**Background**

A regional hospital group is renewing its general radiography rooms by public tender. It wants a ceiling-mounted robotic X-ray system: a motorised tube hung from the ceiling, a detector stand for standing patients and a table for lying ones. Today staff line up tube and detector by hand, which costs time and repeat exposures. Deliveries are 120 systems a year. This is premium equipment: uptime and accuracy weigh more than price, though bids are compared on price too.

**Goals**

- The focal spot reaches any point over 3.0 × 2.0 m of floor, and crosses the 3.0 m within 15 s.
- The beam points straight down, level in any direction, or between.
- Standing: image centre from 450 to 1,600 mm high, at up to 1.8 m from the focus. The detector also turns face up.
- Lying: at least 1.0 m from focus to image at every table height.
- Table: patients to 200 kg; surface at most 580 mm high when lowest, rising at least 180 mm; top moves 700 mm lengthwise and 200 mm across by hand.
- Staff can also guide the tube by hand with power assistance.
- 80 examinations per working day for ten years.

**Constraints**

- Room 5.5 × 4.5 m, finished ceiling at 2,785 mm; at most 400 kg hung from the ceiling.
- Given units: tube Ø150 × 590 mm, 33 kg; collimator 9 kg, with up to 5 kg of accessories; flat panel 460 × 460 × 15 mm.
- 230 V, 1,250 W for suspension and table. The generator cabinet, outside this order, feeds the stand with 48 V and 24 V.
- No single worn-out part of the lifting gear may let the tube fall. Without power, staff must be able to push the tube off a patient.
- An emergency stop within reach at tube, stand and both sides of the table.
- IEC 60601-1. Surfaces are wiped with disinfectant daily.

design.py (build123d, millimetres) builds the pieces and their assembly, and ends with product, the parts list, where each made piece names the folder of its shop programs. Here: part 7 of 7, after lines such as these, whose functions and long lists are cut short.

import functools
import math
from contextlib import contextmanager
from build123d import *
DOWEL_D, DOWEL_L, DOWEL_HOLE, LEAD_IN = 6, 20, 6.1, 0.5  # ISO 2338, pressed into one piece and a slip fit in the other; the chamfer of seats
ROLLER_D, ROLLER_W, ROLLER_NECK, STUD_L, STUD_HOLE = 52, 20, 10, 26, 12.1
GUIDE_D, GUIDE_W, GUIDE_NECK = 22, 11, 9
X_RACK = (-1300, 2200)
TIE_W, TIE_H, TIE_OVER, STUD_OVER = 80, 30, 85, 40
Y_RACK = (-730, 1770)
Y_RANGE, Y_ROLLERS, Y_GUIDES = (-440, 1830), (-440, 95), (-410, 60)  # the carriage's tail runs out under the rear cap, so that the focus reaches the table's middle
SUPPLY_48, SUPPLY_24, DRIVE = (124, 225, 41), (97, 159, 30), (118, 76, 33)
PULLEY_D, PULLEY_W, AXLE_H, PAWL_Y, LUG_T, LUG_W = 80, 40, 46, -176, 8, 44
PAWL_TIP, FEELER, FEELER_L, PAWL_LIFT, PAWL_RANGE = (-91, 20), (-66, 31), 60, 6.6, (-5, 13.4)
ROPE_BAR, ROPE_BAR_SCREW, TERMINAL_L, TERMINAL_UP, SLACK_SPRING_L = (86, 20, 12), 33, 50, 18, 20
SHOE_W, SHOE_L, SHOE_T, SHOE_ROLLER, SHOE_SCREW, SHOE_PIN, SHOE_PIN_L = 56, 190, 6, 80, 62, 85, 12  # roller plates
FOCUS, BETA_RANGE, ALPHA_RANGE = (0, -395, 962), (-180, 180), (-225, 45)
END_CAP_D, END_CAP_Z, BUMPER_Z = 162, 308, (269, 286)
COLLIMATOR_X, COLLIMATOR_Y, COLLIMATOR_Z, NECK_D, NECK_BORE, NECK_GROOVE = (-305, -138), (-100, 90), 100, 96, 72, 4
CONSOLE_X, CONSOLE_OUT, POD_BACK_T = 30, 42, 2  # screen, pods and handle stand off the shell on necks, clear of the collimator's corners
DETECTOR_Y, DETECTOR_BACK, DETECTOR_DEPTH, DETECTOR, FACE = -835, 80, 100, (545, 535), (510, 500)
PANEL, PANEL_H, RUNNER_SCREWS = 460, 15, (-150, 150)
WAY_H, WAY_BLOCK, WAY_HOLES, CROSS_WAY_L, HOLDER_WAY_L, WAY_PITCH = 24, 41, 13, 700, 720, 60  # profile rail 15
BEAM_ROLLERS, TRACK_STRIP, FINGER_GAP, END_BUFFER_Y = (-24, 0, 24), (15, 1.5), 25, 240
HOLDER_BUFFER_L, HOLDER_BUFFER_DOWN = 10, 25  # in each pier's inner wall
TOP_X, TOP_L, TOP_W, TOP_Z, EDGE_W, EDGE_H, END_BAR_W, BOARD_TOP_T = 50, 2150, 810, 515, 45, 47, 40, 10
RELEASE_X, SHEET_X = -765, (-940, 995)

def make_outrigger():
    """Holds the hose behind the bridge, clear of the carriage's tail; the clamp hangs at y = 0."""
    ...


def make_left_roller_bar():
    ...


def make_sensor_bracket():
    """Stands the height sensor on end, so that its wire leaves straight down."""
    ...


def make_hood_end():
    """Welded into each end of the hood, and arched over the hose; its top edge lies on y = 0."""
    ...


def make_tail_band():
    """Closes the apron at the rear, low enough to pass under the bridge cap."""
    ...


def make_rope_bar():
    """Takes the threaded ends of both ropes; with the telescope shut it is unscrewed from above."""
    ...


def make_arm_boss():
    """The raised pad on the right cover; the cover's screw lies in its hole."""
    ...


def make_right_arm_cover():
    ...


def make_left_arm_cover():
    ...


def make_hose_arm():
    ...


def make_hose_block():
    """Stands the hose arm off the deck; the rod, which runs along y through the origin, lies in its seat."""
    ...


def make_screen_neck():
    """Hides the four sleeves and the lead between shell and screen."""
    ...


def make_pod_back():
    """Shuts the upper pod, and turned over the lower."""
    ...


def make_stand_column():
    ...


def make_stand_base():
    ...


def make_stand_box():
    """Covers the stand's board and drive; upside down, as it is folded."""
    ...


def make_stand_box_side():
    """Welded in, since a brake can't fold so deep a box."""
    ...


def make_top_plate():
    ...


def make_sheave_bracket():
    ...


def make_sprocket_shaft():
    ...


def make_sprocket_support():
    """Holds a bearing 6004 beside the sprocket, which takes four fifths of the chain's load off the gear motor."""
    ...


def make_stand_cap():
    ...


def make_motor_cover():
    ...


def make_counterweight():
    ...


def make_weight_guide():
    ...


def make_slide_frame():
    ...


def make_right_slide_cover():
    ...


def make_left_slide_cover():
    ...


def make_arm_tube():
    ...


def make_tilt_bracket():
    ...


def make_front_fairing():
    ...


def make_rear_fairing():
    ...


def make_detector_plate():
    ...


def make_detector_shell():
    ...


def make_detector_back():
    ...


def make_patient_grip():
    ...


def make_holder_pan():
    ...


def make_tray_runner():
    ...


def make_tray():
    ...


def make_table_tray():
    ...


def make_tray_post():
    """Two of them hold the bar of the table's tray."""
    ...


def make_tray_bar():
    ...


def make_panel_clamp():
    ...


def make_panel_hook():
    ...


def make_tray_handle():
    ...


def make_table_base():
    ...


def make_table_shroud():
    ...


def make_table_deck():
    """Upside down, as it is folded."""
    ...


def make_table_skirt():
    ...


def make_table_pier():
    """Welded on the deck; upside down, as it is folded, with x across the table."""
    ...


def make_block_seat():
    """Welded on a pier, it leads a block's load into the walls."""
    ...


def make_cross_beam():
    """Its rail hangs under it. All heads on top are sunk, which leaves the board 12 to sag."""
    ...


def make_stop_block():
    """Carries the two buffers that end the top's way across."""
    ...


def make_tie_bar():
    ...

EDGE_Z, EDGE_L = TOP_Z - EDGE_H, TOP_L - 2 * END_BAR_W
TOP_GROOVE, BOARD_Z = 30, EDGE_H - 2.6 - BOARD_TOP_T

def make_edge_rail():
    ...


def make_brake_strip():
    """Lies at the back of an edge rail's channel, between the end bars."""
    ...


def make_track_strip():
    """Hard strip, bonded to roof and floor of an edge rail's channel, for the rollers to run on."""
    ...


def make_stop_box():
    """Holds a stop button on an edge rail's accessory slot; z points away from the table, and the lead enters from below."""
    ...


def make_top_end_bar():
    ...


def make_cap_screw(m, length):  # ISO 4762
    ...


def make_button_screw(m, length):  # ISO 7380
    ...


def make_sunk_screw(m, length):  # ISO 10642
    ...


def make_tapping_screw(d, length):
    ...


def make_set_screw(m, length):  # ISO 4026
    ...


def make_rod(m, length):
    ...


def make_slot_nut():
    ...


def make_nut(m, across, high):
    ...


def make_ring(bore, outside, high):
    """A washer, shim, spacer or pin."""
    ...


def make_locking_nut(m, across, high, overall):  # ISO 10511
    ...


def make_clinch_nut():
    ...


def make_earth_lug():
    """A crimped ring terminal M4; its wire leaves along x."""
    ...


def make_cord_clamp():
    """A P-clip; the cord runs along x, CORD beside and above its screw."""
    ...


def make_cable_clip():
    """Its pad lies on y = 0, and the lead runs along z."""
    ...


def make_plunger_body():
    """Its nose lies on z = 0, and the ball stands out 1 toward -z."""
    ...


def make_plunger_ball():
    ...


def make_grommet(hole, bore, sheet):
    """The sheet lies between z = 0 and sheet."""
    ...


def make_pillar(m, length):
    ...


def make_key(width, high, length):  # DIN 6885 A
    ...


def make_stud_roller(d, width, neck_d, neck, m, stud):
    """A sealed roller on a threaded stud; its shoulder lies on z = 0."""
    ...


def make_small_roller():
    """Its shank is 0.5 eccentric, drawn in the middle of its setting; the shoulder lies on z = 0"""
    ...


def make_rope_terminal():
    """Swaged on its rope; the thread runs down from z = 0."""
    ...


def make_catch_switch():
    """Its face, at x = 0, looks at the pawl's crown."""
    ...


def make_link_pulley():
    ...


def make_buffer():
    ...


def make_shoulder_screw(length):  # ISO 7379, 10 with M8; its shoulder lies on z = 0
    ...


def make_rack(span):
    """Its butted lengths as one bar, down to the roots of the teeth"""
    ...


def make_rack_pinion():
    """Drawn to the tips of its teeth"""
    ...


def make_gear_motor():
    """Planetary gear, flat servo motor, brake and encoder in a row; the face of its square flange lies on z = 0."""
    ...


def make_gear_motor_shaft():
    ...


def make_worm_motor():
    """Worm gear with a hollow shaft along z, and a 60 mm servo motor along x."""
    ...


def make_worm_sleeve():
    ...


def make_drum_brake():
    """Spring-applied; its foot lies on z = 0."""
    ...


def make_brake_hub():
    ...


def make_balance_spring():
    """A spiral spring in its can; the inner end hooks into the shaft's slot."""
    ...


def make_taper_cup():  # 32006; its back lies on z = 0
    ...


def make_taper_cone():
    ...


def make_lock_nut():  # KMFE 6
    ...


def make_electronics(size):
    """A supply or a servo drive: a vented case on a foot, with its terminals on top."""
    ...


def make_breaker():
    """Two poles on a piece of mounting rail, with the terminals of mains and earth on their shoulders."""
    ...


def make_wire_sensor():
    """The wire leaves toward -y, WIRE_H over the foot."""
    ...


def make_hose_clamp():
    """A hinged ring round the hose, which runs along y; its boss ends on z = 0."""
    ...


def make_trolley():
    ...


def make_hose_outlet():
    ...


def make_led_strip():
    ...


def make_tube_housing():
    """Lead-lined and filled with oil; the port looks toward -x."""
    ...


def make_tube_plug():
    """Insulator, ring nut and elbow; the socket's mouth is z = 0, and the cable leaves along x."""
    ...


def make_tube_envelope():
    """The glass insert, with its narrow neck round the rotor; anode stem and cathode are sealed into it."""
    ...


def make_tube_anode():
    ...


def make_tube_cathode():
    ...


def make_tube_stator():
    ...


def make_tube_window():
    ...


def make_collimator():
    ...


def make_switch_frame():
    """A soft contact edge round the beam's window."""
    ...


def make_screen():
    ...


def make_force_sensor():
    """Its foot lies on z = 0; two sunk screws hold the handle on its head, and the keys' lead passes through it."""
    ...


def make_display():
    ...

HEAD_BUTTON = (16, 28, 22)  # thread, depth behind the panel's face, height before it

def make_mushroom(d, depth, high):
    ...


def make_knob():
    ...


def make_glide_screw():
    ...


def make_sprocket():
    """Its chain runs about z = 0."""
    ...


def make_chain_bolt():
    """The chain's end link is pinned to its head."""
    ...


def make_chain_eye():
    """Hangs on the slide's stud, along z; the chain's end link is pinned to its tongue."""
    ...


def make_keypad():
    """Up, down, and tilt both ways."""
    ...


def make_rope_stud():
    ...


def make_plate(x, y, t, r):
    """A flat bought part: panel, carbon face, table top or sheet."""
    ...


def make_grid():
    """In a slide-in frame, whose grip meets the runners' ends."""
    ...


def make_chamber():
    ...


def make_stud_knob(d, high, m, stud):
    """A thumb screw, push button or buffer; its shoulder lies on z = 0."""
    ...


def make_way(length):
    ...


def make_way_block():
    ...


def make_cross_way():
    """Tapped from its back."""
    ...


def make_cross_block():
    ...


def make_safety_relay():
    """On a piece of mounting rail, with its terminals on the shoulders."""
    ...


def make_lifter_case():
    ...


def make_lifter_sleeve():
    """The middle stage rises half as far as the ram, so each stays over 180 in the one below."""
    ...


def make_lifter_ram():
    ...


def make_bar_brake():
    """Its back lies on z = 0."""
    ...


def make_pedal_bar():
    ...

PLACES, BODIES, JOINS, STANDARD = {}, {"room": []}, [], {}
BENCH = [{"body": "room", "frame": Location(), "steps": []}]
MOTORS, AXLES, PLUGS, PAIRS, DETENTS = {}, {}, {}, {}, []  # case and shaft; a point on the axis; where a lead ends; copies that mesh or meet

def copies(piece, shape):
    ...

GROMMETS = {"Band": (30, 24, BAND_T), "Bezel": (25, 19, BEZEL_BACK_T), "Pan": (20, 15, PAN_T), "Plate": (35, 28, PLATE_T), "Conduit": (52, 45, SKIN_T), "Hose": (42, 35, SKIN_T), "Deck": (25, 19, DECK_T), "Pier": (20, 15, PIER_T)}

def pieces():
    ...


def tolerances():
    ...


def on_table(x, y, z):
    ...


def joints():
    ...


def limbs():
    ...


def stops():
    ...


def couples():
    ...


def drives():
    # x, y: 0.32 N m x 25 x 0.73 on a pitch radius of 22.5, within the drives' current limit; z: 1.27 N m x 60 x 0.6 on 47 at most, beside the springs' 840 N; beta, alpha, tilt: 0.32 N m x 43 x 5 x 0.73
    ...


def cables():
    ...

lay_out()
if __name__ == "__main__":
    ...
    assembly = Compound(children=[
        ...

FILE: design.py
        *copies("Right arm cover", make_right_arm_cover()),  # Right arm cover
        *copies("Left arm cover", make_left_arm_cover()),  # Left arm cover
        *copies("Hose block", make_hose_block()),  # Hose block
        *copies("Hose arm", make_hose_arm()),  # Hose arm
        *copies("Stand base", make_stand_base()),  # Stand base
        *copies("Stand column", make_stand_column()),  # Stand column
        *copies("Stand box", make_stand_box()),  # Stand box
        *copies("Stand box side", make_stand_box_side()),  # Stand box side
        *copies("Slide frame", make_slide_frame()),  # Slide frame
        *copies("Arm tube", make_arm_tube()),  # Arm tube
        *copies("Right slide cover", make_right_slide_cover()),  # Right slide cover
        *copies("Left slide cover", make_left_slide_cover()),  # Left slide cover
        *copies("Tilt bracket", make_tilt_bracket()),  # Tilt bracket
        *copies("Detector plate", make_detector_plate()),  # Detector plate
        *copies("Holder pan", make_holder_pan()),  # Holder pan
        *copies("Tray runner", make_tray_runner()),  # Tray runner
        *copies("Detector shell", make_detector_shell()),  # Detector shell
        *copies("Tray", make_tray()),  # Tray
        *copies("Tray handle", make_tray_handle()),  # Tray handle
        *copies("Panel clamp", make_panel_clamp()),  # Panel clamp
        *copies("Patient grip", make_patient_grip()),  # Patient grip
        *copies("Detector back", make_detector_back()),  # Detector back
        *copies("Front fairing", make_front_fairing()),  # Front fairing
        *copies("Rear fairing", make_rear_fairing()),  # Rear fairing
        *copies("Counterweight", make_counterweight()),  # Counterweight
        *copies("Weight guide", make_weight_guide()),  # Weight guide
        *copies("Top plate", make_top_plate()),  # Top plate
        *copies("Sheave bracket", make_sheave_bracket()),  # Sheave bracket
        *copies("Sprocket shaft", make_sprocket_shaft()),  # Sprocket shaft
        *copies("Sprocket support", make_sprocket_support()),  # Sprocket support
        *copies("Stand cap", make_stand_cap()),  # Stand cap
        *copies("Motor cover", make_motor_cover()),  # Motor cover
        *copies("Table base", make_table_base()),  # Table base
        *copies("Table shroud", make_table_shroud()),  # Table shroud
        *copies("Table deck", make_table_deck()),  # Table deck
        *copies("Table pier", make_table_pier()),  # Table pier
        *copies("Table skirt", make_table_skirt()),  # Table skirt
        *copies("Tie bar", make_tie_bar()),  # Tie bar
        *copies("Cross beam", make_cross_beam()),  # Cross beam
        *copies("Edge rail", make_edge_rail()),  # Edge rail
        *copies("Brake strip", make_brake_strip()),  # Brake strip
        *copies("Top end bar", make_top_end_bar()),  # Top end bar
        *copies("Track strip", make_track_strip()),  # Track strip
        *copies("Block seat", make_block_seat()),  # Block seat
        *copies("Panel hook", make_panel_hook()),  # Panel hook
        *copies("Outrigger", make_outrigger()),  # Outrigger
        *copies("Left roller bar", make_left_roller_bar()),  # Left roller bar
        *copies("Tail band", make_tail_band()),  # Tail band
        *copies("Sensor bracket", make_sensor_bracket()),  # Sensor bracket
        *copies("Rope bar", make_rope_bar()),  # Rope bar
        *copies("Screen neck", make_screen_neck()),  # Screen neck
        *copies("Pod back", make_pod_back()),  # Pod back
        *copies("Hood end", make_hood_end()),  # Hood end
        *copies("Arm boss", make_arm_boss()),  # Arm boss
        *copies("Table tray", make_table_tray()),  # Table tray
        *copies("Tray post", make_tray_post()),  # Tray post
        *copies("Tray bar", make_tray_bar()),  # Tray bar
        *copies("Stop block", make_stop_block()),  # Stop block
        *copies("Stop box", make_stop_box()),  # Stop box
        *copies("Ceiling stud", make_rod(12, 110)),  # Ceiling stud
        *copies("Nut M12", make_nut(12, 18, 10.8)),  # Nut M12
        *copies("Tie spacer", make_ring(13, 22, TIE_H - 6)),  # Tie spacer
        *copies("Long rack", make_rack(X_RACK)),  # Long rack
        *copies("Hose outlet", make_hose_outlet()),  # Hose outlet
        *copies("Track roller", make_stud_roller(ROLLER_D, ROLLER_W, 16, ROLLER_NECK, 12, STUD_L)),  # Track roller
        *copies("Locking nut M12", make_locking_nut(12, 18, 10.8, 14.4)),  # Locking nut M12
        *copies("Draw-wire sensor", make_wire_sensor()),  # Draw-wire sensor
        *copies("Short rack", make_rack(Y_RACK)),  # Short rack
        *copies("Guide roller", make_stud_roller(GUIDE_D, GUIDE_W, 14, GUIDE_NECK, 10, 10)),  # Guide roller
        *copies("Travel motor", make_gear_motor()),  # Travel motor
        *copies("Travel motor shaft", make_gear_motor_shaft()),  # Travel motor shaft
        *copies("Rack pinion", make_rack_pinion()),  # Rack pinion
        *copies("Hose trolley", make_trolley()),  # Hose trolley
        *copies("Hose clamp", make_hose_clamp()),  # Hose clamp
        *copies("Buffer", make_buffer()),  # Buffer
        *copies("Plate grommet", make_grommet(*GROMMETS["Plate"])),  # Plate grommet
        *copies("Feeler pin", make_ring(0, 8, FEELER_L)),  # Feeler pin
        *copies("Shoulder screw 10x10", make_shoulder_screw(10)),  # Shoulder screw 10x10
        *copies("Key 8x7x40", make_key(8, 7, 40)),  # Key 8x7x40
        *copies("Bearing 6004 outer ring", make_ring(27.1, 42, 12)),  # Bearing 6004 outer ring
        *copies("Bearing 6004 inner ring", make_ring(20, 27, 12)),  # Bearing 6004 inner ring
        *copies("Balance spring", make_balance_spring()),  # Balance spring
        *copies("Shaft spacer", make_ring(20.1, 27, 4)),  # Shaft spacer
        *copies("Key 6x6x32", make_key(6, 6, 32)),  # Key 6x6x32
        *copies("Worm motor", make_worm_motor()),  # Worm motor
        *copies("Worm sleeve", make_worm_sleeve()),  # Worm sleeve
        *copies("End washer", make_ring(6.4, 30, 4)),  # End washer
        *copies("Axle shim", make_ring(10.1, 14, 1)),  # Axle shim
        *copies("Bearing 6000 outer ring", make_ring(15.2, 26, 8)),  # Bearing 6000 outer ring
        *copies("Bearing 6000 inner ring", make_ring(10, 15.1, 8)),  # Bearing 6000 inner ring
        *copies("Axle spacer", make_ring(10.1, 14, PULLEY_W - 16)),  # Axle spacer
        *copies("Shoulder screw 10x50", make_shoulder_screw(50)),  # Shoulder screw 10x50
        *copies("Small roller", make_small_roller()),  # Small roller
        *copies("Bar plug", make_ring(0, 6, 10)),  # Bar plug
        *copies("Link pulley", make_link_pulley()),  # Link pulley
        *copies("Earth lug", make_earth_lug()),  # Earth lug
        *copies("Cord clamp", make_cord_clamp()),  # Cord clamp
        *copies("Breaker", make_breaker()),  # Breaker
        *copies("Supply 48 V", make_electronics(SUPPLY_48)),  # Supply 48 V
        *copies("Supply 24 V", make_electronics(SUPPLY_24)),  # Supply 24 V
        *copies("Servo drive", make_electronics(DRIVE)),  # Servo drive
        *copies("Band grommet", make_grommet(*GROMMETS["Band"])),  # Band grommet
        *copies("LED strip", make_led_strip()),  # LED strip
        *copies("Nylon washer", make_ring(6.4, 18, 1.6)),  # Nylon washer
        *copies("Taper cup", make_taper_cup()),  # Taper cup
        *copies("Taper cone", make_taper_cone()),  # Taper cone
        *copies("Gear motor", make_gear_motor()),  # Gear motor
        *copies("Gear motor shaft", make_gear_motor_shaft()),  # Gear motor shaft
        *copies("Tube housing", make_tube_housing()),  # Tube housing
        *copies("Tube envelope", make_tube_envelope()),  # Tube envelope
        *copies("Tube anode", make_tube_anode()),  # Tube anode
        *copies("Tube cathode", make_tube_cathode()),  # Tube cathode
        *copies("Tube stator", make_tube_stator()),  # Tube stator
        *copies("Tube window", make_tube_window()),  # Tube window
        *copies("Collimator", make_collimator()),  # Collimator
        *copies("Stop button", make_mushroom(*HEAD_BUTTON)),  # Stop button
        *copies("Stop button nut", make_ring(16, 22, 4)),  # Stop button nut
        *copies("Spacer sleeve", make_ring(6.4, 12, 11)),  # Spacer sleeve
        *copies("Bezel grommet", make_grommet(*GROMMETS["Bezel"])),  # Bezel grommet
        *copies("Screen", make_screen()),  # Screen
        *copies("Display", make_display()),  # Display
        *copies("Bumper ring", make_ring(END_CAP_D - 15, END_CAP_D - 2, BUMPER_Z[1] - BUMPER_Z[0])),  # Bumper ring
        *copies("Key 8x7x20", make_key(8, 7, 20)),  # Key 8x7x20
        *copies("Lock nut", make_lock_nut()),  # Lock nut
        *copies("Clamp stud", make_rod(8, 25)),  # Clamp stud
        *copies("Twin servo drive", make_electronics(DRIVE)),  # Twin servo drive
        *copies("Conduit grommet", make_grommet(*GROMMETS["Conduit"])),  # Conduit grommet
        *copies("Hose grommet", make_grommet(*GROMMETS["Hose"])),  # Hose grommet
        *copies("Glide screw", make_glide_screw()),  # Glide screw
        *copies("Rope stud", make_rope_stud()),  # Rope stud
        *copies("Clinch nut", make_clinch_nut()),  # Clinch nut
        *copies("Pan grommet", make_grommet(*GROMMETS["Pan"])),  # Pan grommet
        *copies("Scatter grid", make_grid()),  # Scatter grid
        *copies("Exposure chamber", make_chamber()),  # Exposure chamber
        *copies("Flat panel", make_plate(PANEL, PANEL, PANEL_H, 8)),  # Flat panel
        *copies("Plunger body", make_plunger_body()),  # Plunger body
        *copies("Plunger ball", make_plunger_ball()),  # Plunger ball
        *copies("Carbon face", make_plate(*FACE[::-1], 2, 30)),  # Carbon face
        *copies("Large washer", make_ring(6.4, 18, 1.6)),  # Large washer
        *copies("Sprocket", make_sprocket()),  # Sprocket
        *copies("Chain bolt", make_chain_bolt()),  # Chain bolt
        *copies("Chain eye", make_chain_eye()),  # Chain eye
        *copies("Keypad", make_keypad()),  # Keypad
        *copies("Cable clip", make_cable_clip()),  # Cable clip
        *copies("Lifter case", make_lifter_case()),  # Lifter case
        *copies("Lifter ram", make_lifter_ram()),  # Lifter ram
        *copies("Lifter supply", make_electronics(SUPPLY_48)),  # Lifter supply
        *copies("Pedal bar", make_pedal_bar()),  # Pedal bar
        *copies("Drum brake", make_drum_brake()),  # Drum brake
        *copies("Brake hub", make_brake_hub()),  # Brake hub
        *copies("Wire end", make_rod(3, 20)),  # Wire end
        *copies("Pier grommet", make_grommet(*GROMMETS["Pier"])),  # Pier grommet
        *copies("Locking nut M8", make_locking_nut(8, 13, 6.8, 9.2)),  # Locking nut M8
        *copies("Deck grommet", make_grommet(*GROMMETS["Deck"])),  # Deck grommet
        *copies("Holder way", make_way(HOLDER_WAY_L)),  # Holder way
        *copies("Holder way block", make_way_block()),  # Holder way block
        *copies("Cross way", make_cross_way()),  # Cross way
        *copies("Cross way block", make_cross_block()),  # Cross way block
        *copies("Bar brake", make_bar_brake()),  # Bar brake
        *copies("Table board", make_plate(EDGE_L, TOP_W - 2 * TOP_GROOVE - 0.2, BOARD_TOP_T, 0)),  # Table board
        *copies("Slot nut", make_slot_nut()),  # Slot nut
        *copies("Release knob", make_knob()),  # Release knob
        *copies("Examination sheet", make_plate(SHEET_X[1] - SHEET_X[0], TOP_W - 14, 1.5, 3)),  # Examination sheet
        *copies("Lifter sleeve", make_lifter_sleeve()),  # Lifter sleeve
        *copies("Safety relay", make_safety_relay()),  # Safety relay
        *copies("Catch switch", make_catch_switch()),  # Catch switch
        *copies("Rope terminal", make_rope_terminal()),  # Rope terminal
        *copies("Force sensor", make_force_sensor()),  # Force sensor
        *copies("Switch frame", make_switch_frame()),  # Switch frame
        *copies("Tube plug", make_tube_plug()),  # Tube plug
        *copies("Link terminal", make_rod(3, 25)),  # Link terminal
        *copies("Slack spring", make_ring(9.7, 12.5, SLACK_SPRING_L)),  # Slack spring
        *copies("Dowel", make_ring(0, DOWEL_D, DOWEL_L)),  # Dowel
        *copies("Swivel pin", make_ring(0, DOWEL_D, 14)),  # Swivel pin
        *copies("Plate pin", make_ring(0, DOWEL_D, SHOE_PIN_L)),  # Plate pin
        *copies("Long sleeve", make_ring(6.4, 12, CONSOLE_OUT)),  # Long sleeve
        *copies("Toothed washer", make_ring(4.3, 8, 0.5)),  # Toothed washer
        *copies("Nut M3", make_nut(3, 5.5, 2.4)),  # Nut M3
        *copies("Thin nut M6", make_nut(6, 10, 3)),  # Thin nut M6
        *copies("Thin nut M8", make_nut(8, 13, 4)),  # Thin nut M8
        *copies("Locking nut M4", make_locking_nut(4, 7, 3.2, 5)),  # Locking nut M4
        *copies("Thumb screw", make_stud_knob(24, 5, 6, 30)),  # Thumb screw
        *copies("Holder button", make_stud_knob(18, 10, 4, 5)),  # Holder button
        *copies("End buffer", make_stud_knob(20, FINGER_GAP, 6, 10)),  # End buffer
        *copies("Holder buffer", make_stud_knob(20, HOLDER_BUFFER_L, 6, 10)),  # Holder buffer
        *copies("Button screw M3x16", make_button_screw(3, 16)),  # Button screw M3x16
        *copies("Button screw M3x6", make_button_screw(3, 6)),  # Button screw M3x6
        *copies("Button screw M4x10", make_button_screw(4, 10)),  # Button screw M4x10
        *copies("Button screw M4x12", make_button_screw(4, 12)),  # Button screw M4x12
        *copies("Button screw M4x6", make_button_screw(4, 6)),  # Button screw M4x6
        *copies("Button screw M4x8", make_button_screw(4, 8)),  # Button screw M4x8
        *copies("Button screw M5x10", make_button_screw(5, 10)),  # Button screw M5x10
        *copies("Button screw M5x12", make_button_screw(5, 12)),  # Button screw M5x12
        *copies("Button screw M5x8", make_button_screw(5, 8)),  # Button screw M5x8
        *copies("Button screw M6x10", make_button_screw(6, 10)),  # Button screw M6x10
        *copies("Button screw M6x12", make_button_screw(6, 12)),  # Button screw M6x12
        *copies("Button screw M6x14", make_button_screw(6, 14)),  # Button screw M6x14
        *copies("Button screw M6x16", make_button_screw(6, 16)),  # Button screw M6x16
        *copies("Button screw M6x20", make_button_screw(6, 20)),  # Button screw M6x20
        *copies("Button screw M6x35", make_button_screw(6, 35)),  # Button screw M6x35
        *copies("Button screw M6x8", make_button_screw(6, 8)),  # Button screw M6x8
        *copies("Button screw M8x12", make_button_screw(8, 12)),  # Button screw M8x12
        *copies("Cap screw M3x30", make_cap_screw(3, 30)),  # Cap screw M3x30
        *copies("Cap screw M4x12", make_cap_screw(4, 12)),  # Cap screw M4x12
        *copies("Cap screw M4x25", make_cap_screw(4, 25)),  # Cap screw M4x25
        *copies("Cap screw M5x16", make_cap_screw(5, 16)),  # Cap screw M5x16
        *copies("Cap screw M5x20", make_cap_screw(5, 20)),  # Cap screw M5x20
        *copies("Cap screw M5x25", make_cap_screw(5, 25)),  # Cap screw M5x25
        *copies("Cap screw M5x40", make_cap_screw(5, 40)),  # Cap screw M5x40
        *copies("Cap screw M6x100", make_cap_screw(6, 100)),  # Cap screw M6x100
        *copies("Cap screw M6x16", make_cap_screw(6, 16)),  # Cap screw M6x16
        *copies("Cap screw M6x20", make_cap_screw(6, 20)),  # Cap screw M6x20
        *copies("Cap screw M6x22", make_cap_screw(6, 22)),  # Cap screw M6x22
        *copies("Cap screw M6x25", make_cap_screw(6, 25)),  # Cap screw M6x25
        *copies("Cap screw M6x30", make_cap_screw(6, 30)),  # Cap screw M6x30
        *copies("Cap screw M6x35", make_cap_screw(6, 35)),  # Cap screw M6x35
        *copies("Cap screw M6x45", make_cap_screw(6, 45)),  # Cap screw M6x45
        *copies("Cap screw M6x60", make_cap_screw(6, 60)),  # Cap screw M6x60
        *copies("Cap screw M6x75", make_cap_screw(6, 75)),  # Cap screw M6x75
        *copies("Cap screw M6x80", make_cap_screw(6, 80)),  # Cap screw M6x80
        *copies("Cap screw M8x16", make_cap_screw(8, 16)),  # Cap screw M8x16
        *copies("Cap screw M8x20", make_cap_screw(8, 20)),  # Cap screw M8x20
        *copies("Cap screw M8x8", make_cap_screw(8, 8)),  # Cap screw M8x8
        *copies("Pillar M3x10", make_pillar(3, 10)),  # Pillar M3x10
        *copies("Pillar M4x11", make_pillar(4, 11)),  # Pillar M4x11
        *copies("Pillar M4x20", make_pillar(4, 20)),  # Pillar M4x20
        *copies("Pillar M4x80", make_pillar(4, 80)),  # Pillar M4x80
        *copies("Pillar M5x125", make_pillar(5, 125)),  # Pillar M5x125
        *copies("Pillar M5x140", make_pillar(5, 140)),  # Pillar M5x140
        *copies("Pillar M5x35", make_pillar(5, 35)),  # Pillar M5x35
        *copies("Pillar M6x200", make_pillar(6, 200)),  # Pillar M6x200
        *copies("Pillar M8x200", make_pillar(8, 200)),  # Pillar M8x200
        *copies("Set screw M6x16", make_set_screw(6, 16)),  # Set screw M6x16
        *copies("Sunk screw M10x30", make_sunk_screw(10, 30)),  # Sunk screw M10x30
        *copies("Sunk screw M10x35", make_sunk_screw(10, 35)),  # Sunk screw M10x35
        *copies("Sunk screw M3x8", make_sunk_screw(3, 8)),  # Sunk screw M3x8
        *copies("Sunk screw M5x25", make_sunk_screw(5, 25)),  # Sunk screw M5x25
        *copies("Sunk screw M5x30", make_sunk_screw(5, 30)),  # Sunk screw M5x30
        *copies("Sunk screw M6x14", make_sunk_screw(6, 14)),  # Sunk screw M6x14
        *copies("Sunk screw M6x16", make_sunk_screw(6, 16)),  # Sunk screw M6x16
        *copies("Sunk screw M6x20", make_sunk_screw(6, 20)),  # Sunk screw M6x20
        *copies("Sunk screw M6x30", make_sunk_screw(6, 30)),  # Sunk screw M6x30
        *copies("Sunk screw M6x60", make_sunk_screw(6, 60)),  # Sunk screw M6x60
        *copies("Sunk screw M6x90", make_sunk_screw(6, 90)),  # Sunk screw M6x90
        *copies("Sunk screw M8x20", make_sunk_screw(8, 20)),  # Sunk screw M8x20
        *copies("Sunk screw M8x25", make_sunk_screw(8, 25)),  # Sunk screw M8x25
        *copies("Sunk screw M8x30", make_sunk_screw(8, 30)),  # Sunk screw M8x30
        *copies("Tapping screw 2.9x9.5", make_tapping_screw(2.9, 9.5)),  # Tapping screw 2.9x9.5
        *copies("Tapping screw 3.5x9.5", make_tapping_screw(3.5, 9.5)),  # Tapping screw 3.5x9.5
    ])
    product = {
        "name": "Ceiling-mounted robotic X-ray system",
        "yearly": 120,
        "pieces": pieces(),
        "bodies": BODIES,
        "joins": JOINS,
        "tolerances": tolerances(),
        "joints": joints(),
        "limbs": limbs(),
        "stops": stops(),
        "couples": couples(),
        "followers": [{"joint": ball["name"], "between": ball["pair"], "toward": -1} for ball in DETENTS],
        "drives": drives(),
        "tools": [{"on": "Collimator-1", "at": [COLLIMATOR_X[0], FOCUS[1], FOCUS[2]], "payload_kg": 5}, {"on": "Table board-1", "at": on_table(TOP_X, 0, TOP_Z), "payload_kg": 200}],
        "carries": [{"on": ["Table board-1"], "newtons": 2000}],
        # Mains 230 V and earth come from the generator cabinet (left out) through the hose to a two-pole breaker C6 on the carriage plate, and from it to the two supplies (3.5 A).
        #   Carriage plate, head cradle, tube housing, stand base, table base and table deck each have an earth lug on a bare seat.
        # 48 V 12.5 A, Supply 48 V: five servo drives, 10 A and 30 A peak each, with brake outputs and encoder inputs; each motor's lead holds its brake and encoder lines.
        #   Drive 1: x motor (3 A, 9 A peak), through hose and bridge lead. Drive 2: z motor (10 A, 30 A peak). Drive 3: y motor. Drives 4 and 5: beta and alpha motors, through hose and alpha spindle.
        # 24 V 6.5 A, Supply 24 V: control board (fuse 4 A, CAN master, LED switch), brake of the drum shaft (1.25 A), three draw-wire sensors, catch switch, two LED strips; through the hose: touch computer, key boards, force sensors,
        #   collimator lamp and contact edge. While a key is held, the drives follow the hand's force on the handle; contact edge and catch switch halt them.
        # Generator: two high-voltage cables 75 kV 640 mA, anode motor and thermal switch, through the hose to the tube; a lead of its own to each exposure chamber (supply, field choice, dose ramp).
        # Stand, 48 V 12 A and 24 V 3 A, fused in the cabinet, through the dark conduit: twin drive for lift and tilt motors; control board for keypad, stop button and flat panel, through the white hose.
        # Table, 230 V from the floor duct through a breaker C6 to Lifter supply, 24 V 20 A: two lifting columns (8 A each); control board for safety relay, pedals, release knob and flat panel,
        #   with one output for the two brakes of float x and one for those of float y (0.5 A each); the holder's brake (0.25 A) opens by the button on its tray alone.
        # Stop circuit: a system cable of 12 cores runs from each board's plug "cabinet" to the cabinet's terminals, which put its loops A and B in series and the other cores in parallel.
        #   Each of the four stop buttons (head, stand, two on the table) has a contact in each loop. The table's safety relay watches both, also for shorts, and is reset from the console.
        #   Two of its contacts feed the two safe-torque-off channels of all six drives and the lifters' enable, and open after the drives' quick stop; the third feeds the table's brakes.
        #   Without current all brakes close but those of x and y, whose gears turn back, so that the head can be pushed off a patient.
        "cables": cables(),
        "order": BENCH[0]["steps"],
        "show": [
            {"light": True, "seconds": 0.3},
            {"move": {"z": 450, "lift": 450}, "seconds": 1.2},
            {"move": {"x": 830, "z": 800, "alpha": -90, "beta": 90, "tilt": -90, "lift": -200}, "seconds": 1.5},
            {"move": {"y": Y_RANGE[1], "beta": 0, "table": 220, "float x": -250}, "seconds": 1.8},
            {"move": {"z": 650, "x": 1030, "holder": 200, "swivel": 30}, "seconds": 1.2},
        ],
        "stands": False,
        "mounted": [f"{piece}-{n + 1}" for piece in ("Ceiling stud", "Ceiling rose", "Hose outlet", "Stand base", "Table base") for n in range(len(PLACES[piece]))],
        "spec": {"grams": 680000, "volts": 230, "watts": 1250},
    }
